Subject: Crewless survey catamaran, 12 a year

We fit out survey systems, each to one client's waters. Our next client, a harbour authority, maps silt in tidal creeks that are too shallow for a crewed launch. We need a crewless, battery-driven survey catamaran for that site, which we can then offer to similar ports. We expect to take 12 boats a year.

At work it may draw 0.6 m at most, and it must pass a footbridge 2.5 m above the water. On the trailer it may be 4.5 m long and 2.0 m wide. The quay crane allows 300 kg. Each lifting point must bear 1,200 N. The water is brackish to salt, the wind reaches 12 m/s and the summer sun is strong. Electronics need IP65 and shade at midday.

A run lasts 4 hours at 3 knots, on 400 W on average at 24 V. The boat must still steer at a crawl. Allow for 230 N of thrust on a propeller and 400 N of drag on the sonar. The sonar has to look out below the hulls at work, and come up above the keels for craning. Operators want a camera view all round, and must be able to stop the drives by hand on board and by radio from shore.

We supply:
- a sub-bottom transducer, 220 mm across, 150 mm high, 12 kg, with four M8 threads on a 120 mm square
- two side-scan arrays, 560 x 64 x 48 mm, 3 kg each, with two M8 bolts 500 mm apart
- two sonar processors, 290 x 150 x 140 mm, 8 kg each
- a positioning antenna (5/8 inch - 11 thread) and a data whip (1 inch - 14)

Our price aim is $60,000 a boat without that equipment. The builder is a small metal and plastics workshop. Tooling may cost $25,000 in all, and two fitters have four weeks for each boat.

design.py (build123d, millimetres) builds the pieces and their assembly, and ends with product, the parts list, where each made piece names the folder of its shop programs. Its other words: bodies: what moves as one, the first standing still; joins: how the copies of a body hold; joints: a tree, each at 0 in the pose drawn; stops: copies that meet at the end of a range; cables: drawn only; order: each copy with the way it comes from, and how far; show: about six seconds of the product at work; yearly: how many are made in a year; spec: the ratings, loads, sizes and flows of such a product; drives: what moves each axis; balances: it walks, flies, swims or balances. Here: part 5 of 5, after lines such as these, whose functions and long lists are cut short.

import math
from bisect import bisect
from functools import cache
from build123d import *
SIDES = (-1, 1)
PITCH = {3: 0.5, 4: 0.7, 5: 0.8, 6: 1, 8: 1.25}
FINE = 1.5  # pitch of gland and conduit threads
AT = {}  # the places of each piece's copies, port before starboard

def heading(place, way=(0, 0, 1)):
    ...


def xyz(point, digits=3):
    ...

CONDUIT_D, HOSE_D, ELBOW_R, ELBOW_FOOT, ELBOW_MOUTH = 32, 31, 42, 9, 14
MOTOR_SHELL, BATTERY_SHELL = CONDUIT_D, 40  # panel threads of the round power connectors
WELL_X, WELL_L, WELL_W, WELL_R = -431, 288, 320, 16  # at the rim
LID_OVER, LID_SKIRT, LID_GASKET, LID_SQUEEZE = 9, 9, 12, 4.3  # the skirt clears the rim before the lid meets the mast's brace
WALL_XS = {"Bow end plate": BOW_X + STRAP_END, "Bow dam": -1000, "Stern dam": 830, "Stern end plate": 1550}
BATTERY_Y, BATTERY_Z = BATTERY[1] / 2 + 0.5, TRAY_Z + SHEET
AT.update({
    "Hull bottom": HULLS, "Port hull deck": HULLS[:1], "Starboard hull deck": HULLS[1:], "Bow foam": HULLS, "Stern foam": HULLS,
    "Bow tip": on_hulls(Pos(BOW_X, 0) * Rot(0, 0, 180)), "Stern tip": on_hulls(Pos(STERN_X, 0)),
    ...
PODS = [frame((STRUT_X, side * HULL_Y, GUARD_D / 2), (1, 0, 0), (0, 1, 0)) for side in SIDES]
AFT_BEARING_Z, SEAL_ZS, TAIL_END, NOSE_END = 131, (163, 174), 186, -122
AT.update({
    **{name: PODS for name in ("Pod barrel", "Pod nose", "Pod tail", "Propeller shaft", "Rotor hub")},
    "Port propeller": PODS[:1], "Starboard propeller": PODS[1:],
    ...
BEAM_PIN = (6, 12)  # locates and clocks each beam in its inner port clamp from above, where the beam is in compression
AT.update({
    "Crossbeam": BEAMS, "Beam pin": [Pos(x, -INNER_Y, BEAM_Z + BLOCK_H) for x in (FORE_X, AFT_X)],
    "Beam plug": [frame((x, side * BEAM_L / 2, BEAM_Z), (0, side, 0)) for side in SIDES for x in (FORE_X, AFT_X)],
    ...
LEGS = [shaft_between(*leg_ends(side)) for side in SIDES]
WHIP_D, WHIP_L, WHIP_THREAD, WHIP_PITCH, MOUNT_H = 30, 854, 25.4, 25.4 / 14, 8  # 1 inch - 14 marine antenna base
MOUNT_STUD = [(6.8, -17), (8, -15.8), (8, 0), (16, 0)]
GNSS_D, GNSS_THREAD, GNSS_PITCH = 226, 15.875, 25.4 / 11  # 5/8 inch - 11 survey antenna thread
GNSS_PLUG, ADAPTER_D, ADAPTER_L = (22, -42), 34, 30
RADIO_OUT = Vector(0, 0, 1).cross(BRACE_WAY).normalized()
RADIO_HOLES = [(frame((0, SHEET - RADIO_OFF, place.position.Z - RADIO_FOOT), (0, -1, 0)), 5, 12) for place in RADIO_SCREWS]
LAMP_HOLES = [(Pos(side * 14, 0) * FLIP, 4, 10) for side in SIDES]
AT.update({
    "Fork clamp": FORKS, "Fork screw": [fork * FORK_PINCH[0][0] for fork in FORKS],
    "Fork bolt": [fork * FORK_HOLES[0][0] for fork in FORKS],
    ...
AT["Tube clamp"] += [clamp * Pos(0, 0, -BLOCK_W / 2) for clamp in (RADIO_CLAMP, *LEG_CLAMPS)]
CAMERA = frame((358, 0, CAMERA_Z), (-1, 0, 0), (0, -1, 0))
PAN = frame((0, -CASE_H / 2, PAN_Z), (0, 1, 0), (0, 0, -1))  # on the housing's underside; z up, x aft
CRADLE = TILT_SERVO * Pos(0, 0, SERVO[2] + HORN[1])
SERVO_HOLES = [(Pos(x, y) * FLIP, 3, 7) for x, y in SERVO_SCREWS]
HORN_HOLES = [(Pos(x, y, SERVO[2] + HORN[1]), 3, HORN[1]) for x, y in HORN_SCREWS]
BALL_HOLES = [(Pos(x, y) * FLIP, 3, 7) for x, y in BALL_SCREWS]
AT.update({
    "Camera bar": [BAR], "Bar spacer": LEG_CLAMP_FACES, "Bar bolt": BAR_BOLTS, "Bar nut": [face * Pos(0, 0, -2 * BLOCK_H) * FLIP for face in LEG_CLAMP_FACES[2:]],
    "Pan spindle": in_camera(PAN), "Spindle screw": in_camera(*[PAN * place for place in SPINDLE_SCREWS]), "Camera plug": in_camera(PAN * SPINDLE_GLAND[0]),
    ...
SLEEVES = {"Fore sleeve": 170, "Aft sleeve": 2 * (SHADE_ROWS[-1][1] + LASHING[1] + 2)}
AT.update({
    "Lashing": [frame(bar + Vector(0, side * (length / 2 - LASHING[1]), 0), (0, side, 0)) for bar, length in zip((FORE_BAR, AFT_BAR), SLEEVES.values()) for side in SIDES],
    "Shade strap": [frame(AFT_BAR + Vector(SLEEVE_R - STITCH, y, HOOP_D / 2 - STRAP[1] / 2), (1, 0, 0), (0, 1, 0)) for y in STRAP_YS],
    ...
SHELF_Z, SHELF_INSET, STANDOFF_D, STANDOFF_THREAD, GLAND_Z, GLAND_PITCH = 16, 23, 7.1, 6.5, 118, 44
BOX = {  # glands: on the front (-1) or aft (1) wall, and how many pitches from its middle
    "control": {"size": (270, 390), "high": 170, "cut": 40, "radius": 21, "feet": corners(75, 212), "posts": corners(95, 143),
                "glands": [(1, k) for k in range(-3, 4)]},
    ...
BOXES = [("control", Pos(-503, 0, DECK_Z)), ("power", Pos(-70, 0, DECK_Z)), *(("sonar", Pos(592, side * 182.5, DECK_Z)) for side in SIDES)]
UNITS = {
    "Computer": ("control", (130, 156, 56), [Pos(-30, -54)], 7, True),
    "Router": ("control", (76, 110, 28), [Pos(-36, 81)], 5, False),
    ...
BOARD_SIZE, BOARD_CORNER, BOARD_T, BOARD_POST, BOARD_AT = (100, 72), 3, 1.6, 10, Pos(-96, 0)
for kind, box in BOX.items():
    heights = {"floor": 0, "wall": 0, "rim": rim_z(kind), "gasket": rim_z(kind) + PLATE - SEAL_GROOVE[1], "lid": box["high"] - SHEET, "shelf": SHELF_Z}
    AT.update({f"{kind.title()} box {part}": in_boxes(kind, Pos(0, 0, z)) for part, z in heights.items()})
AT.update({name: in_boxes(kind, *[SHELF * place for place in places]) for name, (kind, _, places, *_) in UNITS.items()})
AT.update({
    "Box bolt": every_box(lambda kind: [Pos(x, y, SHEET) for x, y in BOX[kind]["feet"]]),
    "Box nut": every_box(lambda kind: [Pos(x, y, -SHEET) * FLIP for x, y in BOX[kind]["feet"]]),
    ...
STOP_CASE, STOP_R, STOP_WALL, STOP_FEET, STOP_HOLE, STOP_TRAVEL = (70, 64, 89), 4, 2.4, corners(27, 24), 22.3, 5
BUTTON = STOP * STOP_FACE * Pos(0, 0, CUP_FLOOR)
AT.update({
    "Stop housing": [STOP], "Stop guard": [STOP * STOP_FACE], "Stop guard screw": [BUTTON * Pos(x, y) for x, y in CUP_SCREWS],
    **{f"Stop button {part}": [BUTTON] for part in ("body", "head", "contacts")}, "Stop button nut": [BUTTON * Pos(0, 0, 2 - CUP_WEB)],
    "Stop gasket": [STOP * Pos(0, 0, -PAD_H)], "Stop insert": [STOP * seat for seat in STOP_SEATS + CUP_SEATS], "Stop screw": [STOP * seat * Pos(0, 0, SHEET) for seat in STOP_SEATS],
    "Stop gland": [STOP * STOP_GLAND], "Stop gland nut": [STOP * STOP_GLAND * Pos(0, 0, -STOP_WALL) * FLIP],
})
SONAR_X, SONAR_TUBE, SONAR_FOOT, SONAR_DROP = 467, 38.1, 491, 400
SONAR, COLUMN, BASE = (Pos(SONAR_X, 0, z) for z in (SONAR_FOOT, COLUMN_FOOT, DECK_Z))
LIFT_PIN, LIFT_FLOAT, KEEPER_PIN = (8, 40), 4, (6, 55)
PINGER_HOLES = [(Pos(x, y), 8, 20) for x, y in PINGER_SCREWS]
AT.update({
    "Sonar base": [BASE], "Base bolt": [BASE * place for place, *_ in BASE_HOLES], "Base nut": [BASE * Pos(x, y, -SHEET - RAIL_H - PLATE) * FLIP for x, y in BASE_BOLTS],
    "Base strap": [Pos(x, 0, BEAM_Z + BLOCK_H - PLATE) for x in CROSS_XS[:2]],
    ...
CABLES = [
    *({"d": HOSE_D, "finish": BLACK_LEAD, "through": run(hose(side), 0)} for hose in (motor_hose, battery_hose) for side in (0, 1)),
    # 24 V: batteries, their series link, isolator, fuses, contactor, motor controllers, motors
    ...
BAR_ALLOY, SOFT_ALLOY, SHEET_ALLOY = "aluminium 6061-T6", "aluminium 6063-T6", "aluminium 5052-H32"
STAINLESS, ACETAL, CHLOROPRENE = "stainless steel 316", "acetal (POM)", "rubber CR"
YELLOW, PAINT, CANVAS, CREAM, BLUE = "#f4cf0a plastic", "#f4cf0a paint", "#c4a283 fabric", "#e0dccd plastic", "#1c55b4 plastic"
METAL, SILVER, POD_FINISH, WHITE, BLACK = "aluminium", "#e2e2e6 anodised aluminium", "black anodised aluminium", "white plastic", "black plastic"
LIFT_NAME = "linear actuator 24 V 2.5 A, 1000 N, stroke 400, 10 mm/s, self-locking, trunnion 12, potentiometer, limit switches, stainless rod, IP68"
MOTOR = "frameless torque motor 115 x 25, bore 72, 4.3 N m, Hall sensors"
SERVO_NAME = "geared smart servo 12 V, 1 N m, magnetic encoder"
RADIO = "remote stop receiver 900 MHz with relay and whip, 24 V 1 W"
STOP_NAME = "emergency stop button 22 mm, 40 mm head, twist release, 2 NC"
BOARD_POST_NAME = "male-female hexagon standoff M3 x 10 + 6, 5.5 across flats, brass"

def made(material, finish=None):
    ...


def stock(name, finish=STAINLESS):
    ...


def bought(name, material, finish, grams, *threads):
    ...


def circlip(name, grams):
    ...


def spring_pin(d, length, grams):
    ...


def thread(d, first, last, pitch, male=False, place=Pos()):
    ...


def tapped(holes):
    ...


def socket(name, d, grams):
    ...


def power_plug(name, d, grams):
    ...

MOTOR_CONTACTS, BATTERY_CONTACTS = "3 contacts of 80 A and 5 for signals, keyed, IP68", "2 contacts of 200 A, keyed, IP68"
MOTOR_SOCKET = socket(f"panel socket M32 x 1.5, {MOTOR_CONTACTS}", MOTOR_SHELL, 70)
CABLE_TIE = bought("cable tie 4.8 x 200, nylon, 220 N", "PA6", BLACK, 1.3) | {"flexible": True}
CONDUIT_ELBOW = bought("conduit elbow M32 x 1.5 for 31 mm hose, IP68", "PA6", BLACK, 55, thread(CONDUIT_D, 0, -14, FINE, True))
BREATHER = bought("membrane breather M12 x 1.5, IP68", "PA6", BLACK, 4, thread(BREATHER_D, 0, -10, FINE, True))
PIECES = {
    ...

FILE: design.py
    "Hatch breather": BREATHER,
    "Hatch elbow": CONDUIT_ELBOW,
    # thrusters
    "Pod barrel": made(BAR_ALLOY, POD_FINISH),
    "Pod nose": made(BAR_ALLOY, POD_FINISH),
    "Pod tail": made(BAR_ALLOY, POD_FINISH),
    "Thruster strut": made(BAR_ALLOY, POD_FINISH),
    "Guard ring": made(SHEET_ALLOY, POD_FINISH),
    "Guard stay": made(SHEET_ALLOY, POD_FINISH),
    "Propeller shaft": made(STAINLESS),
    "Rotor hub": made(BAR_ALLOY, METAL),
    "Hub key": bought("parallel key DIN6885 A 6 x 6 x 20, steel C45", "steel C45", "steel", 5),
    "Thruster stator": bought(MOTOR, "laminated silicon steel", "steel", 548.6),
    "Thruster windings": bought(MOTOR, "copper, potted", "copper", 370),
    "Thruster motor leads": bought(MOTOR, "copper wire in ptfe, glass-epoxy board", "green", 5.24),
    "Thruster rotor": bought(MOTOR, "steel ring with neodymium magnets", "nickel", 367),
    "Front bearing inner ring": stock("BEARING 6002", "steel"),
    "Front bearing outer ring": stock("BEARING 6002", "steel"),
    "Aft bearing inner ring": stock("BEARING 6003", "steel"),
    "Aft bearing outer ring": stock("BEARING 6003", "steel"),
    "Shaft seal": bought("rotary shaft seal 15 x 26 x 7, type A, nbr, stainless garter spring", "rubber NBR", "black rubber", 5.5),
    "Bore circlip": circlip("bore circlip DIN 472 35 x 1.5, groove 37 x 1.6", 3.5),
    "Bearing circlip": circlip("shaft circlip DIN 471 17 x 1, groove 16.2 x 1.1", 0.8),
    "Hub circlip": circlip("shaft circlip DIN 471 20 x 1.2, groove 19 x 1.3", 1.3),
    "Pod O-ring": stock("ORING 111x3", "black rubber"),
    "Pod screw": stock("ISO10642 M5x16"),
    "Port propeller": made("PA12", BLACK),
    "Starboard propeller": made("PA12", BLACK),
    "Drive pin": bought("brass shear pin 4 x 36", "brass", "brass", 4),
    "Thrust washer": bought("support washer DIN 988 S 12 x 18 x 1.2, stainless", STAINLESS, STAINLESS, 1.3),
    "Propeller washer": stock("ISO7089 M8"),
    "Propeller nut": stock("ISO7040 M8"),
    "Anode": bought("zinc button anode 36 x 14, bore 6.6", "zinc", "zinc", 68),
    "Anode screw": stock("ISO4762 M6x16"),
    "Strut clamp": made(BAR_ALLOY, PAINT),
    "Strut clamp screw": stock("ISO4762 M8x35"),
    "Strut pinch screw": stock("ISO4762 M8x30"),
    "Strut socket": MOTOR_SOCKET,
    "Strut plug": power_plug(f"plug for 31 mm hose, {MOTOR_CONTACTS}", MOTOR_SHELL, 90),
    # beams and deck
    "Crossbeam": made(BAR_ALLOY, SILVER),
    "Beam plug": bought("push-in plug for 38.1 mm round tube", "TPE", BLACK, 7),
    "Beam pin": spring_pin(*BEAM_PIN, 1.6),
    "Tube clamp": made(BAR_ALLOY, METAL),
    "Inner rail": made(SOFT_ALLOY, METAL),
    "Outer rail": made(SOFT_ALLOY, METAL),
    "Cross rail": made(SOFT_ALLOY, METAL),
    "Deck plate": made(SHEET_ALLOY, METAL),
    "Rail bolt": stock("ISO4762 M6x60"),
    "Rail nut": stock("ISO7040 M6"),
    "Deck gland": stock("GLAND M16", BLACK),
    "Deck gland nut": stock("ISO4035 M16x1.5"),
    "Deck tie": bought("bonded tie mount 28 x 28 with a cable tie 4.8 x 200, nylon", "PA6", BLACK, 3),
    # mast and hoops
    "Fork clamp": made(BAR_ALLOY, METAL),
    "Fork screw": stock("ISO4762 M8x30"),
    "Fork bolt": stock("ISO4762 M8x35"),
    "Fork nut": stock("ISO7040 M8"),
    "Mast leg": made(BAR_ALLOY, SILVER),
    "Mast brace": made(BAR_ALLOY, SILVER),
    "Brace tie": CABLE_TIE,
    "Brace band": CABLE_TIE,
    "Mast eye": made(BAR_ALLOY, SILVER),
    "Fore hoop": made(SOFT_ALLOY, SILVER),
    "Aft hoop": made(SOFT_ALLOY, SILVER),
    "Hoop socket": made(BAR_ALLOY, METAL),
    "Socket screw": stock("ISO4762 M8x30"),
    "Hoop bolt": stock("ISO4762 M6x45"),
    "Hoop nut": stock("ISO7040 M6"),
    "Masthead": made(SHEET_ALLOY, SILVER),
    "Masthead bolt": stock("ISO4762 M8x25"),
    "Masthead nut": stock("ISO7040 M8"),
    "Whip mount": made(STAINLESS) | {"threads": [thread(16, -3, MOUNT_STUD[0][1], FINE, True)]},
    "Whip nut": stock("ISO4035 M16x1.5"),
    "Whip antenna": bought("marine whip antenna 2.4 GHz 12 dBi, 1 inch - 14 base", "PVC", "#d9d6d0 plastic", 520, thread(WHIP_THREAD, 0, 25, WHIP_PITCH)),
    "Antenna pole": made(BAR_ALLOY, SILVER),
    "Pole plate": made(BAR_ALLOY, SILVER),
    "Pole screw": stock("ISO4762 M6x35"),
    "Antenna adapter": bought("survey pole adapter 5/8 inch - 11, female to male, 30 long", BAR_ALLOY, POD_FINISH, 68,
                              thread(GNSS_THREAD, 0, 23, GNSS_PITCH), thread(GNSS_THREAD, ADAPTER_L, ADAPTER_L + 20, GNSS_PITCH, True)),
    "GNSS antenna": bought("GNSS survey antenna, 5/8 inch - 11 base", "ASA", WHITE, 620, thread(GNSS_THREAD, 0, 23, GNSS_PITCH)),
    "Radio bracket": made(SHEET_ALLOY, SILVER),
    "Radio clamp bolt": stock("ISO4762 M6x60"),
    "Radio clamp nut": stock("ISO7040 M6"),
    "Stop radio": bought(RADIO, "ASA", BLUE, 480, *tapped(RADIO_HOLES)),
    "Radio whip": bought(RADIO, "TPU", "#2a2e38 plastic", 60),
    "Radio screw": stock("ISO7380 M5x12"),
    "Lamp": bought("all-round white navigation lamp, LED 24 V 2 W", "PC", "#e4e1da plastic", 110, *tapped(LAMP_HOLES)),
    "Lamp screw": stock("ISO7380 M4x10"),
    # camera
    "Bar spacer": bought("aluminium round spacer M6 x 45, plain, outside 12", BAR_ALLOY, METAL, 10),
    "Camera bar": made(SHEET_ALLOY, SILVER),
    "Bar bolt": stock("ISO4762 M6x110"),
    "Bar nut": stock("ISO7040 M6"),
    "Pan spindle": made(STAINLESS),
    "Spindle screw": stock("ISO4762 M4x10"),
    "Pan hub": made(BAR_ALLOY, POD_FINISH),
    "Pan sleeve": made(STAINLESS),
    "Pan seal": bought("rotary shaft seal 17 x 30 x 7, type A, nbr", "rubber NBR", "black rubber", 7),
    "Pan bearing inner ring": stock("BEARING 6802", "steel"),
    "Pan bearing outer ring": stock("BEARING 6802", "steel"),
    "Pan circlip": circlip("shaft circlip DIN 471 15 x 1, groove 14.3 x 1.1", 0.7),
    "Camera housing": made("ASA", CREAM),
    "Camera back": made(SHEET_ALLOY, SILVER),
    "Camera gasket": made("foam", "black rubber"),
    "Camera back screw": stock("ISO7380 M4x10"),
    "Housing insert": stock("INSERT M4x8", "brass"),
    "Small insert": stock("INSERT M3x6", "brass"),
    "Camera dome": bought("clear dome window 88 mm with flange seal", "acrylic", "clear", 36),
    "Camera bezel": made("ASA", BLACK),
    "Bezel screw": stock("ISO7380 M3x10"),
    "Camera visor": made(SHEET_ALLOY, "#ecebe4 paint"),
    "Visor screw": stock("ISO7380 M4x8"),
    "Camera plug": bought("bulkhead socket M12 with its plug, 12 poles, keyed, IP68", "PA6", BLACK, 30, thread(12, 0, -8, FINE, True)),
    "Servo case": bought(SERVO_NAME, "PA6", BLACK, 26, *tapped(SERVO_HOLES)),
    "Servo horn": bought(SERVO_NAME, BAR_ALLOY, METAL, 3, *tapped(HORN_HOLES)),
    "Servo frame": made("PA12", BLACK),
    "Frame screw": stock("ISO7380 M3x10"),
    "Pan link": made("PA12", BLACK),
    "Link screw": stock("ISO7380 M3x8"),
    "Tilt cradle": made("PA12", BLACK),
    "Camera module": bought("network camera module, 12 V 3 W", "ABS", BLACK, 70, *tapped(BALL_HOLES)),
    "Gimbal screw": stock("ISO7380 M3x6"),
    # shade
    "Shade": made("fabric", CANVAS),
    "Shade end": made("fabric", CANVAS),
    "Shade roll": made("fabric", CANVAS),
    "Fore sleeve": made("fabric", CANVAS),
    "Aft sleeve": made("fabric", CANVAS),
    "Shade strap": made("fabric", "black fabric"),
    "Lashing": bought("polyester cord 4 mm, four turns", "twine", "black fabric", 5),
    # boxes
    "Control box floor": made(SHEET_ALLOY, "#dedfd3 paint"),
    "Control box wall": made(SHEET_ALLOY, "#dedfd3 paint"),
    "Control box rim": made(SHEET_ALLOY, "#dedfd3 paint"),
    "Control box gasket": made("foam", "black rubber"),
    "Control box lid": made(SHEET_ALLOY, "#dedfd3 paint"),
    "Control box shelf": made(SHEET_ALLOY, METAL),
    "Power box floor": made(SHEET_ALLOY, METAL),
    "Power box wall": made(SHEET_ALLOY, METAL),
    "Power box rim": made(SHEET_ALLOY, METAL),
    "Power box gasket": made("foam", "black rubber"),
    "Power box lid": made(SHEET_ALLOY, METAL),
    "Power box shelf": made(SHEET_ALLOY, METAL),
    "Sonar box floor": made(SHEET_ALLOY, METAL),
    "Sonar box wall": made(SHEET_ALLOY, METAL),
    "Sonar box rim": made(SHEET_ALLOY, METAL),
    "Sonar box gasket": made("foam", "black rubber"),
    "Sonar box lid": made(SHEET_ALLOY, METAL),
    "Sonar box shelf": made(SHEET_ALLOY, METAL),
    "Box bolt": stock("ISO4762 M6x16"),
    "Box nut": stock("ISO7040 M6"),
    "Shelf standoff": bought("self-clinching standoff M5 x 16, blind, stainless", STAINLESS, STAINLESS, 4, thread(5, SHELF_Z, SHELF_Z - STANDOFF_THREAD, PITCH[5])),
    "Shelf screw": stock("ISO7380 M5x10"),
    "Lid screw": stock("ISO7380 M5x10"),
    "Box gland": stock("GLAND M16", BLACK),
    "Box gland nut": stock("ISO4035 M16x1.5"),
    "Box breather": BREATHER,
    "Breather nut": stock("ISO4035 M12x1.5"),
    "Motor socket": MOTOR_SOCKET,
    "Motor plug": power_plug(f"angled plug for 31 mm hose, {MOTOR_CONTACTS}", MOTOR_SHELL, 130),
    "Battery socket": socket(f"panel socket M40 x 1.5, {BATTERY_CONTACTS}", BATTERY_SHELL, 120),
    "Battery plug": power_plug(f"plug for 31 mm hose, {BATTERY_CONTACTS}", BATTERY_SHELL, 150),
    "Battery socket nut": bought("locknut M40 x 1.5, nylon", "PA6", BLACK, 9, thread(BATTERY_SHELL, 0, 7, FINE)),
    "Conduit nut": bought("locknut M32 x 1.5, nylon", "PA6", BLACK, 6, thread(CONDUIT_D, 0, 7, FINE)),
    "Isolator": bought("battery isolator switch 24 V 300 A, IP67", "PA6", BLACK, 260, thread(CONDUIT_D, 0, -14, FINE, True)),
    "Computer": bought("fanless computer 12 V 20 W", BAR_ALLOY, "black paint", 1500),
    "Router": bought("radio router 2.4 GHz 12 V 8 W", "ABS", WHITE, 260),
    "GNSS receiver": bought("GNSS receiver 5 V 2 W", BAR_ALLOY, "yellow paint", 110),
    "Inertial unit": bought("inertial unit with compass 5 V 0.5 W", BAR_ALLOY, "orange paint", 55),
    "Converter": bought("DC converter 24 V to 12 V 5 A", BAR_ALLOY, METAL, 190),
    "Motor controller": bought("brushless motor controller 24 V 40 A, 80 A peak, Hall inputs", BAR_ALLOY, "black paint", 620),
    "Contactor": bought("contactor 250 A, normally open, coil 24 V 0.3 A", "PA6", BLACK, 450),
    "Main fuse": bought("fuse holder with one inlet, fuses of 175 A and 30 A", "PA6", "red plastic", 170),
    "Drive fuses": bought("fuse holder with one inlet, two fuses of 80 A and one of 5 A", "PA6", "red plastic", 150),
    "Precharge resistor": bought("resistor 220 ohm 10 W, aluminium housed", BAR_ALLOY, "yellow paint", 25),
    "Lift driver": bought("DC motor driver 24 V 5 A, pulse and potentiometer inputs", "ABS", BLACK, 70),
    "Fuse block": bought("fuse block with return bar, 4 blade fuses of 5 A", "PA6", BLACK, 220),
    "Bus bar": bought("return bus bar 250 A, 5 studs", "PA6", BLACK, 190),
    "Sonar processor": bought("sonar transceiver and processor 24 V 40 W", BAR_ALLOY, "blue paint", 8000),
    "Unit screw": stock("ISO7380 M4x8"),
    "Interface board": made("FR4", "green plastic"),
    "Board post": bought(BOARD_POST_NAME, "brass", "brass", 2.2, thread(3, 0, -6, PITCH[3], True), thread(3, BOARD_POST, BOARD_POST - 6, PITCH[3])),
    "Board screw": stock("ISO7380 M3x6"),
    # stop button
    "Stop housing": made("ASA", BLACK),
    "Stop guard": made("ASA", WHITE),
    "Stop guard screw": stock("ISO4762 M4x40"),
    "Stop gasket": made("foam", "black rubber"),
    "Stop button body": bought(STOP_NAME, "PA6", BLACK, 14, thread(22, -0.5, -13, FINE, True)),
    "Stop button head": bought(STOP_NAME, "PA6", "red plastic", 14),
    "Stop button nut": bought(STOP_NAME, "PA6", "grey plastic", 4, thread(22, -8, -2, FINE)),
    "Stop button contacts": bought(STOP_NAME, "PA6", "grey plastic", 28),
    "Stop insert": stock("INSERT M4x8", "brass"),
    "Stop screw": stock("ISO7380 M4x10"),
    "Stop gland": stock("GLAND M12", BLACK),
    "Stop gland nut": stock("ISO4035 M12x1.5"),
    # sonar
    "Sonar base": made(BAR_ALLOY, METAL),
    "Base strap": made(BAR_ALLOY, METAL),
    "Base bolt": stock("ISO4762 M6x70"),
    "Base nut": stock("ISO7040 M6"),
    "Sonar guide": made(ACETAL, BLACK),
    "Guide column": made(BAR_ALLOY, METAL),
    "Guide screw": stock("ISO7380 M6x16"),
    "Lift actuator case": bought(LIFT_NAME, BAR_ALLOY, "black paint", 1700),
    "Lift actuator rod": bought(LIFT_NAME, STAINLESS, STAINLESS, 500),
    "Trunnion block": made(BAR_ALLOY, METAL),
    "Trunnion bush": bought("flanged plain bush 12 x 14 x 12, flange 20, plastic", "filled pa6 with solid lubricant", "dark grey plastic", 0.94),
    "Lift screw": stock("ISO4762 M6x40"),
    "Lift lug": made(BAR_ALLOY, METAL),
    "Lift pin": spring_pin(*LIFT_PIN, 9.5),
    "Sonar strut": made(BAR_ALLOY, METAL),
    "Keeper pin": spring_pin(*KEEPER_PIN, 7.5),
    "Sonar boom": made(BAR_ALLOY, METAL),
    "Sonar carrier": made(SHEET_ALLOY, METAL),
    "Transducer plate": made(SHEET_ALLOY, METAL),
    "Array bolt": stock("ISO4762 M8x30"),
    "Array nut": stock("ISO7040 M8"),
    "Sub-bottom transducer": bought("sub-bottom transducer 4 to 24 kHz with junction for two arrays", "PVC", BLACK, 12000, *tapped(PINGER_HOLES)),
    "Side-scan array": bought("side-scan sonar array 400 kHz", "PVC", BLACK, 3000),
    "Transducer screw": stock("ISO4762 M8x20"),
    # under each battery lid
    "Lid panel": made("ASA", WHITE),
}
for name, piece in PIECES.items():
    if "bought" not in piece:
        piece["folder"] = name.lower().replace(" ", "_")


# ---------------------------------------------------------------- joins and order
def copies(*names):
    return [f"{name}-{k + 1}" for name in names for k in range(len(AT[name]))]


def share(side, *names):
    """The port (0) or starboard (1) half of these pieces' copies."""
    return [copy for name in names for copy in copies(name)[side * len(AT[name]) // 2:(side + 1) * len(AT[name]) // 2]]


def pick(name, *numbers):
    return [f"{name}-{k}" for k in numbers]


def joined(kind, many, few):
    """Deals the first copies out evenly among the second."""
    return [[copy, few[k * len(few) // len(many)], kind] for k, copy in enumerate(many)]


def place_of(copy):
    name, number = copy.rsplit("-", 1)
    return AT[name][int(number) - 1]


def put(things, way=(0, 0, 1), travel=100):
    return {"put": things, "from": xyz(way, 6), "travel": travel}


def fit(things, travel=60, way=(0, 0, 1)):
    """Steps that bring each copy in along an axis of its own."""
    ways = {}
    for copy in things:
        ways.setdefault(tuple(xyz(heading(place_of(copy), way), 6)), []).append(copy)
    return [put(same, direction, travel) for direction, same in ways.items()]


def via(copy, *moves):
    """A step with several moves, given along the copy's own axes from its place outward."""
    return {"put": [copy], "path": [xyz(heading(place_of(copy), move)) for move in moves]}


def group(name, steps, way=(0, 0, 1), travel=100):
    return [{"group": name, "steps": steps}, put([f"@{name}"], way, travel)]


AFT, FORE, BELOW = (1, 0, 0), (-1, 0, 0), (0, 0, -1)
BOTTOMS, DECKS = copies("Hull bottom"), copies("Port hull deck", "Starboard hull deck")
LEG_COPIES, HOOPS = copies("Mast leg"), copies("Fore hoop", "Aft hoop")
FLOORS, WALLS, RIMS, GASKETS, LIDS, SHELVES = (copies(*[f"{kind.title()} box {part}" for kind in BOX]) for part in ("floor", "wall", "rim", "gasket", "lid", "shelf"))
BATTENS, BLOCKS = ("Bow batten", "Mid batten", "Stern batten"), copies("Tube clamp")
BULKHEADS, ARCHES, BACKINGS = ((f"Fore {part}", f"Aft {part}") for part in ("bulkhead", "deck frame", "backing plate"))
CROSS_WALLS, STRAPS = (*BULKHEADS, *WALL_XS), ("Port seam strap", "Starboard seam strap")
JOINS = [
    # methacrylate adhesive in the hulls; the rubber tips are primed and set in polyurethane adhesive
    *(join for name in (*CROSS_WALLS, *STRAPS, "Battery rib", "Bow tip", "Stern tip", "Keel saddle") for join in joined("glue", copies(name), BOTTOMS)),
    *(join for name in (*CROSS_WALLS, *ARCHES, *STRAPS, "Bow tip", "Stern tip", "Strut trunk", "Hatch ring", "Hull bottom") for join in joined("glue", copies(name), DECKS)),
    *(join for name in (*CROSS_WALLS, *ARCHES, *BATTENS) for strap in STRAPS for join in joined("glue", copies(name), copies(strap))),
    *joined("glue", copies(*ARCHES), copies(*BATTENS[1:])), *(join for walls in (BULKHEADS, ARCHES) for join in joined("glue", copies(*BACKINGS), copies(*walls))),
    *joined("glue", copies("Strut trunk"), copies("Keel saddle")),
    *joined("glue", copies("Bow foam"), BOTTOMS), *joined("glue", copies("Stern foam"), BOTTOMS),
    *(join for side in (0, 1) for join in joined("glue", share(side, "Inspection port"), share(side, *BULKHEADS))),
    *joined("glue", copies("Leak sensor"), ["Battery rib-2", "Aft bulkhead-1", "Battery rib-4", "Aft bulkhead-2"]), *joined("glue", copies("Lid gasket"), copies("Battery lid")),
    *joined("glue", copies("Lid panel"), copies("Battery lid")), *joined("press", copies("Tray nut"), copies("Battery tray")),
    # deck fittings and their steel backing are bedded in polyurethane sealant, which stays elastic; their screws carry the load
    *(join for name in (*BACKINGS, "Loop plate", "Sensor plug", "Beam lug", "Strut clamp") for join in joined("glue", copies(name), DECKS)),
    *joined("linked", copies("Latch"), copies("Latch keeper")), *joined("stake", copies("Latch rivet"), copies("Latch")), *joined("stake", copies("Keeper rivet"), copies("Latch keeper")),
    # TIG welds
    *joined("weld", copies("Thruster strut"), copies("Pod barrel")), *joined("weld", copies("Guard stay"), copies("Pod tail")), *joined("weld", copies("Guard stay"), copies("Guard ring")),
    *joined("weld", copies("Inner rail", "Outer rail", "Cross rail"), copies("Deck plate")),
    *([cross, inner, "weld"] for cross in copies("Cross rail") for inner in copies("Inner rail")),
    *joined("weld", copies("Mast eye"), LEG_COPIES + copies("Mast brace")),  # dressed flush, so that the clamps slide over them
    *joined("weld", WALLS, FLOORS), *joined("weld", RIMS, WALLS),
    *joined("weld", copies("Sonar boom", "Lift lug"), ["Sonar strut-1"]), *joined("weld", copies("Sonar carrier", "Transducer plate"), ["Sonar boom-1"]), ["Guide column-1", "Sonar base-1", "weld"],
    # thrusters; stator and rotor are set in retaining compound
    *joined("glue", copies("Thruster stator"), copies("Pod barrel")), *joined("glue", copies("Thruster rotor"), copies("Rotor hub")),
    *joined("press", copies("Front bearing inner ring"), copies("Propeller shaft")), *joined("press", copies("Aft bearing inner ring"), copies("Propeller shaft")),
    *joined("press", copies("Drive pin"), copies("Propeller shaft")), *joined("press", copies("Shaft seal"), copies("Pod tail")), *joined("clamp", copies("Strut clamp"), copies("Thruster strut")),
    # frame
    *joined("press", copies("Beam plug"), copies("Crossbeam") * 2), *joined("press", copies("Beam pin"), copies("Crossbeam")),
    *joined("press", copies("Lift pin", "Keeper pin"), copies("Lift lug", "Sonar strut")), *joined("press", copies("Trunnion bush"), copies("Trunnion block")),
    *joined("clamp", copies("Fork clamp"), pick("Crossbeam", 2, 2, 1, 1) + LEG_COPIES), *joined("clamp", copies("Hoop socket"), copies("Crossbeam")),
    *joined("clamp", copies("Tube clamp"), pick("Crossbeam", *[1] * 4, *[2] * 4) + ["Mast brace-2"] + LEG_COPIES),
    *joined("glue", copies("Deck tie"), ["Deck plate-1"]), *joined("tie", copies("Brace tie", "Brace band"), copies("Mast brace")),
    # camera, stop button and boxes; the stop's guard and its screws are bedded in sealant; the inserts are set hot
    *joined("press", copies("Housing insert", "Small insert"), ["Camera housing-1"]), *joined("glue", copies("Camera dome", "Pan hub"), ["Camera housing-1"]),
    *joined("press", copies("Pan bearing outer ring", "Pan seal"), ["Pan hub-1"]),
    *joined("press", copies("Stop insert"), ["Stop housing-1"]), ["Stop guard-1", "Stop housing-1", "glue"], *joined("press", copies("Shelf standoff"), FLOORS),
    # canvas
    *joined("tie", copies("Lashing"), copies(*SLEEVES)), *joined("tie", copies("Lashing"), HOOPS), *joined("sew", copies("Shade end", "Aft sleeve"), ["Shade-1"]),
    *joined("sew", copies("Fore sleeve", "Shade roll"), ["Shade end-1"]), *joined("sew", copies("Shade strap"), ["Aft sleeve-1"]),
]


def pod_steps(side):
    def mine(*names):
        return share(side, *names)

    name, (front, aft) = ("port", "starboard")[side], (mine(f"{end} bearing inner ring", f"{end} bearing outer ring") for end in ("Front", "Aft"))
    shaft = [put(mine("Propeller shaft")), put(aft, AFT, 140), put(mine("Bearing circlip"), AFT, 130)]
    rotor = [put(mine("Rotor hub")), put(mine("Thruster rotor"), FORE, 40)]
    tail = [put(mine("Pod tail")), put(mine("Guard stay"), AFT, 70), put(mine("Guard ring"), AFT, 90), *(put([seal], FORE, 90) for seal in mine("Shaft seal")[::-1]),
            *group(f"{name} shaft", shaft, FORE, 170), put(mine("Bore circlip"), FORE, 110), *fit(mine("Hub key"), 12),
            *group(f"{name} rotor", rotor, FORE, 80), put(mine("Hub circlip"), FORE, 40), put(front, FORE, 20), put(mine("Pod O-ring")[1:], FORE, 90)]
    nose = [put(mine("Pod nose")), put(mine("Pod O-ring")[:1], AFT, 20)]
    # the socket is screwed in while its lead hangs free; the lead is joined to the motor's through the open nose
    return [put(mine("Pod barrel")), *fit(mine("Thruster strut"), 20), put(mine("Strut socket"), travel=20), put(mine("Thruster stator", "Thruster windings", "Thruster motor leads"), AFT, 90),
            *group(f"{name} tail", tail, AFT, 110), *group(f"{name} nose", nose, FORE, 40), *fit(mine("Pod screw"), 20),
            put(mine("Anode"), FORE, 20), put(mine("Anode screw"), FORE, 30), put(mine("Thrust washer"), AFT, 80), *fit(mine("Drive pin"), 30, BELOW),
            put(copies(f"{name.title()} propeller"), AFT, 80), put(mine("Propeller washer"), AFT, 30), put(mine("Propeller nut"), AFT, 30)]


def hull_steps(side):
    def mine(*names):
        return share(side, *names)

    name = ("port", "starboard")[side]
    deck = [put([DECKS[side]]), *fit(mine("Loop plate")[:2], 20), *fit(mine("Loop plate")[2:], 120, BELOW),
            *fit(mine("Lifting loop"), 20), *fit(mine("Loop seal"), 120), *fit(mine("Loop screw"), 120),
            put(mine("Hatch ring"), travel=30), *fit(mine("Sensor plug"), 20), *fit(mine("Sensor plug nut"), 20)]
    skeleton = [put(mine(STRAPS[0])), put(mine(*CROSS_WALLS, *ARCHES), (0, 1, 0), 30), put(mine(*BATTENS), (0, 1, 0), 380), put(mine(STRAPS[1]), (0, 1, 0), 30),
                put(mine(*BACKINGS), travel=90), *fit(mine("Backing washer"), 10), *fit(mine("Backing screw"), 30),
                *fit(mine("Inspection port", "Bulkhead gland"), 30), *fit(mine("Drain plug") + mine("Leak sensor")[1:], 30)]
    tray = [put(mine("Battery tray")), put(mine("Tray nut"), BELOW, 10)]
    cover = [put(mine("Hatch cover")), put(mine("Hatch O-ring"), BELOW, 15), put(mine("Hatch breather"), travel=20), put(mine("Hatch elbow"), travel=20)]
    return [put([BOTTOMS[side]]), put(mine("Battery rib", "Keel saddle"), travel=250), *fit(mine("Leak sensor")[:1], 20), *group(f"{name} tray", tray, travel=130), put(mine("Tray screw"), travel=130),
            *group(f"{name} skeleton", skeleton, travel=260),
            *group(f"{name} deck", deck, travel=200), put(mine("Strut trunk"), travel=400), {"put": mine("Bow foam", "Stern foam"), "in_place": "poured"},
            *fit(mine("Foam plug"), 240), put(mine("Bow tip"), FORE, 40), put(mine("Stern tip"), AFT, 40), put(mine("Beam lug"), travel=20), put(mine("Lug screw"), travel=60),
            put(mine("Battery rod"), travel=330), *group(f"{name} cover", cover, travel=30), put(mine("Hatch screw"), travel=30),
            *group(f"{name} thruster", pod_steps(side), BELOW, 440), put(mine("Strut clamp"), travel=50), put(mine("Strut clamp screw"), travel=50),
            *fit(mine("Strut pinch screw"), 40)]


def battery_steps(side):
    """Batteries and lid go into the finished boat, past the mast's brace, the way that they come out."""
    def mine(*names):
        return share(side, *names)

    name, out = ("port", "starboard")[side], SIDES[side]
    inboard, outboard = mine("Battery")[::out]
    bar = [put(mine("Battery bar")), put(mine("Charge socket"), travel=10), put(mine("Charge socket screw"), travel=60)]
    lid = [put(mine("Battery lid")), put(mine("Lid panel"), BELOW, 30), *fit(mine("Latch keeper"), 10), *fit(mine("Keeper rivet"), 15), put(mine("Lid gasket"), BELOW, 30)]
    return [via(inboard, (0, 2 * BATTERY_Y * out, 0), (0, 0, 320)), put([outboard], travel=320), *group(f"{name} battery bar", bar), put(mine("Battery nut")),
            put(mine("Battery fuse", "Charge fuse")), put(mine("Terminal screw"), travel=60),
            {"group": f"{name} lid", "steps": lid}, {"put": [f"@{name} lid"], "path": [[0, 0, LID_SKIRT + 1], [0, (WELL_W + 40) * out, 0]]},
            *(via(lever, (2.6, 0, 0.45), (0, 0, 30)) for lever in mine("Latch")), *fit(mine("Latch rivet"), 20)]


def in_box(number, *names):
    kind, place = BOXES[number]
    reach = [size / 2 + 25 for size in BOX[kind]["size"]]
    return [copy for copy in copies(*names) if all(abs(off) < most for off, most in zip(place_of(copy).position - place.position, reach))]


def box_steps(number):
    def mine(*names):
        return in_box(number, *names)

    shelf = [put([SHELVES[number]]), put(mine(*UNITS), travel=20), put(mine("Unit screw"), travel=160),
             *(put(mine(name), travel=20) for name in ("Board post", "Interface board", "Board screw") if mine(name))]
    return [put([FLOORS[number]]), put([WALLS[number]], travel=20), put([RIMS[number]], travel=20), put(mine("Shelf standoff"), BELOW, 30),
            *group(f"shelf {number + 1}", shelf, travel=240), put(mine("Shelf screw"), travel=240),
            *fit(mine("Box gland", "Box breather", "Motor socket", "Battery socket", "Isolator"), 35),
            *(via(nut, (0, 0, 32), (150 * heading(place_of(nut), (1, 0, 0)).Z, 0, 0)) for nut in mine("Box gland nut", "Breather nut", "Conduit nut", "Battery socket nut")),
            put([GASKETS[number]], travel=10), put([LIDS[number]], travel=10), put(mine("Lid screw"), travel=20)]


def welded(tube_, eyes):
    return [put([tube_]), *fit(eyes, 40, BELOW)]


def leg_steps(side):
    return [*welded(LEG_COPIES[side], pick("Mast eye", 2 * side + 1, 2 * side + 2)), *(put([clamp], heading(LEGS[side]), 500) for clamp in (f"Fork clamp-{5 + side}", BLOCKS[9 + side]))]


GIMBAL_SCREWS, HOLDERS = copies("Gimbal screw"), copies("Frame screw")
PAN_BEARINGS = [pick("Pan bearing inner ring", k) + pick("Pan bearing outer ring", k) for k in (1, 2)]
CRADLE_STEPS = [put(["Servo case-2", "Servo horn-2"]), *fit(["Tilt cradle-1"], 10), *fit(GIMBAL_SCREWS[2:4], 10), *fit(["Camera module-1"], 10), *fit(GIMBAL_SCREWS[4:], 10)]
LINK_STEPS = [put(["Servo case-1", "Servo horn-1"]), put(["Pan link-1"], BELOW, 10), *fit(GIMBAL_SCREWS[:2], 40)]
GIMBAL_STEPS = [put(["Servo frame-1"]), *group("cradle", CRADLE_STEPS, FORE, 50), *fit(HOLDERS[2:4], 15), *group("link", LINK_STEPS, BELOW, 20), *fit(HOLDERS[:2], 15)]
HUB_STEPS = [put(["Pan hub-1"]), put(PAN_BEARINGS[0], BELOW, 20), put(["Pan sleeve-1"], travel=15), put(PAN_BEARINGS[1], travel=10), put(["Pan seal-1"], BELOW, 10)]
CAMERA_STEPS = [put(["Camera housing-1"]), *fit(copies("Housing insert") + copies("Small insert")[:4], 15), *fit(copies("Small insert")[4:], 140),
                {"group": "pan hub", "steps": HUB_STEPS}, {"put": ["@pan hub"], "path": [[0, 0, 8], [140, 0, 0]]},
                put(["Pan spindle-1"], BELOW, 40), via("Pan circlip-1", (0, 0, 15), (140, 0, 0)), *fit(["Camera plug-1"], 20),
                *group("gimbal", GIMBAL_STEPS, AFT, 160), put([*HOLDERS[4:], "Link screw-1"], AFT, 140),
                *fit(["Camera dome-1"], 10), *fit(["Camera bezel-1"], 45), *fit(copies("Bezel screw"), 15), put(["Camera visor-1"], travel=30), *fit(copies("Visor screw"), 15),
                put(["Camera gasket-1"], AFT, 10), put(["Camera back-1"], AFT, 10), *fit(copies("Camera back screw"), 20)]
BUTTON_STEPS = [put(["Stop guard-1"]), put(["Stop button body-1", "Stop button head-1"], FORE, 60), put(["Stop button nut-1"], AFT, 40), put(["Stop button contacts-1"], AFT, 30)]
STOP_STEPS = [put(["Stop housing-1"]), *fit(copies("Stop insert"), 15), *fit(["Stop gland-1"], 20), {"put": ["Stop gland nut-1"], "path": [[-15, 0, 0], [0, 0, -50]]},
              *group("stop guard", BUTTON_STEPS, FORE, 30), *fit(copies("Stop guard screw"), 80), put(["Stop gasket-1"], BELOW, 10)]
COLUMN_STEPS = [put(["Sonar base-1"]), put(["Guide column-1"], travel=200), put(["Sonar guide-1"], travel=40), put(["Sonar guide-2"], BELOW, 40), *fit(copies("Guide screw"), 20)]
LIFT_STEPS = [put(copies("Lift actuator case", "Lift actuator rod")),
              *(step for k in (1, 2) for step in group(f"trunnion {k}", [put(pick("Trunnion block", k)), *fit(pick("Trunnion bush", k), 15)], (0, SIDES[k - 1], 0), 20))]
SONAR_STEPS = [put(["Sonar strut-1"]), put(["Sonar boom-1"], FORE, 20), put(["Lift lug-1"], AFT, 20), put(copies("Sonar carrier", "Transducer plate"), BELOW, 20),
               put(["Sub-bottom transducer-1"], BELOW, 100), *fit(copies("Transducer screw"), 30), *fit(copies("Side-scan array"), 20), *fit(copies("Array bolt"), 70), *fit(copies("Array nut"), 20)]
RADIO_STEPS = [put(["Radio bracket-1"]), *fit(["Stop radio-1", "Radio whip-1"], 20, (0, 1, 0)), *fit(copies("Radio screw"), 15), put(["Lamp-1"], travel=20), *fit(copies("Lamp screw"), 15)]
POLE_STEPS = [put(["Antenna pole-1"]), *fit(["Antenna adapter-1"], 30), *fit(["GNSS antenna-1"], 30), put(["Pole plate-1"], AFT, 10), *fit(copies("Pole screw"), 40)]
SHADE_STEPS = [put(["Shade-1"]), put(["Shade end-1"], FORE, 10)]


def beam_steps(k):
    return [put([f"Crossbeam-{k + 1}"]), *(put([BLOCKS[4 * k + n]], (0, SIDES[n // 2], 0), 500) for n in (1, 2, 0, 3)), *fit([f"Beam pin-{k + 1}"], 15)]


def hoop_steps(k):
    return [put([HOOPS[k]]), {"put": [copies(*SLEEVES)[k]], "along": HOOPS[k]}]


def brace_steps(side):
    return welded(f"Mast brace-{side + 1}", pick("Mast eye", 5 + 2 * side, 6 + 2 * side)) + fit(BLOCKS[8:8 + side], 300)

ORDER = [
    put(["Deck plate-1"]), put(copies("Inner rail", "Outer rail"), BELOW, 20), put(copies("Cross rail"), BELOW, 50),
    *(step for k in (0, 1) for step in group(f"beam {k + 1}", beam_steps(k), BELOW, 60)), put(copies("Rail bolt"), travel=110), put(copies("Rail nut"), BELOW, 20),
    put(copies("Deck gland", "Deck tie"), travel=20), put(copies("Deck gland nut"), BELOW, 50),
    *group("column", COLUMN_STEPS, travel=200), put(copies("Base bolt"), travel=80), put(copies("Base strap"), BELOW, 30), put(copies("Base nut"), BELOW, 50),
    *group("lift", LIFT_STEPS, travel=380), put(copies("Lift screw"), travel=50),
    *group("sonar", SONAR_STEPS, BELOW, 640), *fit(copies("Lift pin", "Keeper pin"), 60),
    *(step for number in range(len(BOXES)) for step in group(f"box {number + 1}", box_steps(number), travel=500)), put(copies("Box bolt"), travel=260), put(copies("Box nut"), BELOW, 120),
    *group("stop button", STOP_STEPS, travel=20), put(copies("Stop screw"), BELOW, 20),
    *(put(pick("Hoop socket", 1 + side, 3 + side), (0, SIDES[side], 0), 180) for side in (0, 1)), *fit(copies("Socket screw"), 40),
    *(step for k in (0, 1) for step in group(f"hoop {k + 1}", hoop_steps(k), heading(place_of(HOOPS[k])), 60)), *fit(copies("Hoop bolt"), 50), *fit(copies("Hoop nut"), 15),
    *(put(pick("Fork clamp", 1 + side), (0, SIDES[side], 0), 110) for side in (0, 1)),
    *group("shade", SHADE_STEPS, travel=200), *fit(["Shade roll-1"], 40, BELOW), put(copies("Shade strap"), AFT, 10),
    {"put": copies("Lashing"), "in_place": "tied"},
    *(step for side in (0, 1) for step in group(f"leg {side + 1}", leg_steps(side), travel=60)),
    put(["Masthead-1"], AFT, 90), *fit(copies("Masthead bolt"), 35), *fit(copies("Masthead nut"), 20),
    *(step for side in (0, 1) for step in group(f"brace {side + 1}", brace_steps(side), -heading(LEGS[side]), 50)),
    *(put(pick("Fork clamp", 3 + side), (0, SIDES[side], 0), 120) for side in (0, 1)), *fit(copies("Fork bolt"), 45), *fit(copies("Fork nut"), 20), *fit(copies("Fork screw"), 40),
    {"put": copies("Brace tie", "Brace band"), "in_place": "tied"},
    *fit(["Whip mount-1"], 25), *fit(["Whip nut-1"], 15), *fit(["Whip antenna-1"], 30),
    *group("pole", POLE_STEPS, FORE, 30), put(copies("Bar spacer"), AFT, 20), put(["Camera bar-1"], AFT, 180), *fit(copies("Bar bolt"), 120), *fit(copies("Bar nut"), 15),
    *group("camera", CAMERA_STEPS, FORE, 120), *fit(copies("Spindle screw"), 20),
    *group("radio", RADIO_STEPS, RADIO_OUT, 20), *fit(copies("Radio clamp bolt"), 65), *fit(copies("Radio clamp nut"), 15),
    # the lugs' screws are left slack until the beams are in, and then tightened
    *fit(copies("Beam plug"), 25), *(step for side in (0, 1) for step in group(f"hull {side + 1}", hull_steps(side), (0, SIDES[side], 0), 100)),
    *fit(copies("Beam bolt"), 85), *({"put": [nut], "path": [[18, 0, 0], [0, 0, 90]]} for nut in copies("Beam nut")),
    *fit(copies("Strut plug", "Motor plug", "Battery plug"), 20), *battery_steps(0), *battery_steps(1),
]

SHAFT_PARTS = ("Propeller shaft", "Rotor hub", "Hub key", "Thruster rotor", "Front bearing inner ring", "Aft bearing inner ring", "Bearing circlip", "Hub circlip",
               "Drive pin", "Thrust washer", "Propeller washer", "Propeller nut")
HOUSING_PARTS = ("Camera housing", "Camera back", "Camera gasket", "Camera back screw", "Housing insert", "Small insert", "Camera dome", "Camera bezel", "Bezel screw", "Camera visor",
                 "Visor screw", "Pan hub", "Pan seal", "Pan bearing outer ring", "Servo case", "Servo frame", "Frame screw")
PAN_RANGE, TILT_RANGE = 170, 45


def joint(name, kind, on, place, way=(0, 0, 1), **more):
    return {"name": name, "type": kind, "on": on, "moves": name, "at": xyz(place.position), "axis": xyz(heading(place, way)), **more}


product = {
    "name": "Autonomous survey catamaran boat",
    "yearly": 12,
    "balances": True,  # it floats; on land it lies in a cradle
    "pieces": PIECES,
    "bodies": {
        "boat": ["Deck plate-1"],
        "port propeller": share(0, *SHAFT_PARTS) + ["Port propeller-1"],
        "starboard propeller": share(1, *SHAFT_PARTS) + ["Starboard propeller-1"],
        "camera pan": copies(*HOUSING_PARTS),
        "camera tilt": ["Servo horn-2", "Tilt cradle-1", "Camera module-1", *GIMBAL_SCREWS[2:]],
        "sonar": copies("Sonar strut", "Sonar boom", "Sonar carrier", "Transducer plate", "Lift lug", "Lift actuator rod", "Lift pin", "Keeper pin",
                        "Sub-bottom transducer", "Transducer screw", "Side-scan array", "Array bolt", "Array nut"),
        "stop button": ["Stop button head-1"],
    },
    "joins": JOINS,
    "joints": [
        joint("port propeller", "hinge", "boat", PODS[0] * Pos(0, 0, AFT_BEARING_Z)),
        joint("starboard propeller", "hinge", "boat", PODS[1] * Pos(0, 0, AFT_BEARING_Z)),
        joint("camera pan", "hinge", "boat", CAMERA * PAN, range=[-PAN_RANGE, PAN_RANGE]),
        joint("camera tilt", "hinge", "camera pan", CAMERA * CRADLE, range=[-TILT_RANGE, TILT_RANGE]),
        joint("sonar", "slide", "boat", COLUMN, BELOW, range=[0, SONAR_DROP]),
        joint("stop button", "slide", "boat", BUTTON, BELOW, range=[0, STOP_TRAVEL]),
    ],
    "stops": [{"joint": "stop button", "at": STOP_TRAVEL, "between": ["Stop button head-1", "Stop button body-1"]}],
    "drives": [
        *({"joint": f"{name} propeller", "by": share(side, "Thruster stator", "Thruster rotor"), "rated": 4.3, "peak": 12, "speed": 1300 * 6}
          for side, name in enumerate(("port", "starboard"))),
        {"joint": "camera pan", "by": ["Servo horn-1", "Servo case-1"], "rated": 0.3, "peak": 1, "speed": 60},
        {"joint": "camera tilt", "by": ["Servo case-2", "Servo horn-2"], "rated": 0.3, "peak": 1, "speed": 30},
        {"joint": "sonar", "by": copies("Lift actuator case", "Lift actuator rod"), "rated": 1000, "peak": 1000, "speed": 10},
    ],
    "cables": CABLES,
    "order": ORDER,
    "show": [
        {"move": {"sonar": SONAR_DROP}, "seconds": 2},
        {"move": {"port propeller": 1440, "starboard propeller": -1440, "camera pan": 100, "camera tilt": 25}, "seconds": 2, "steady": True},
        {"move": {"port propeller": 2880, "starboard propeller": -720, "camera pan": -100, "camera tilt": -25}, "seconds": 2, "steady": True},
    ],
    "spec": {"grams": 250000, "size": [4000, 1760, None], "volts": 24, "watts": 400, "run_hours": 4, "ip": 65,
             "loads": [{"on": "Port propeller-1", "newtons": 230, "way": FORE}, {"on": "Sub-bottom transducer-1", "newtons": 400, "way": AFT},
                       {"on": "Lifting loop-1", "newtons": 1200, "way": (0, 0, 1)}]},
}
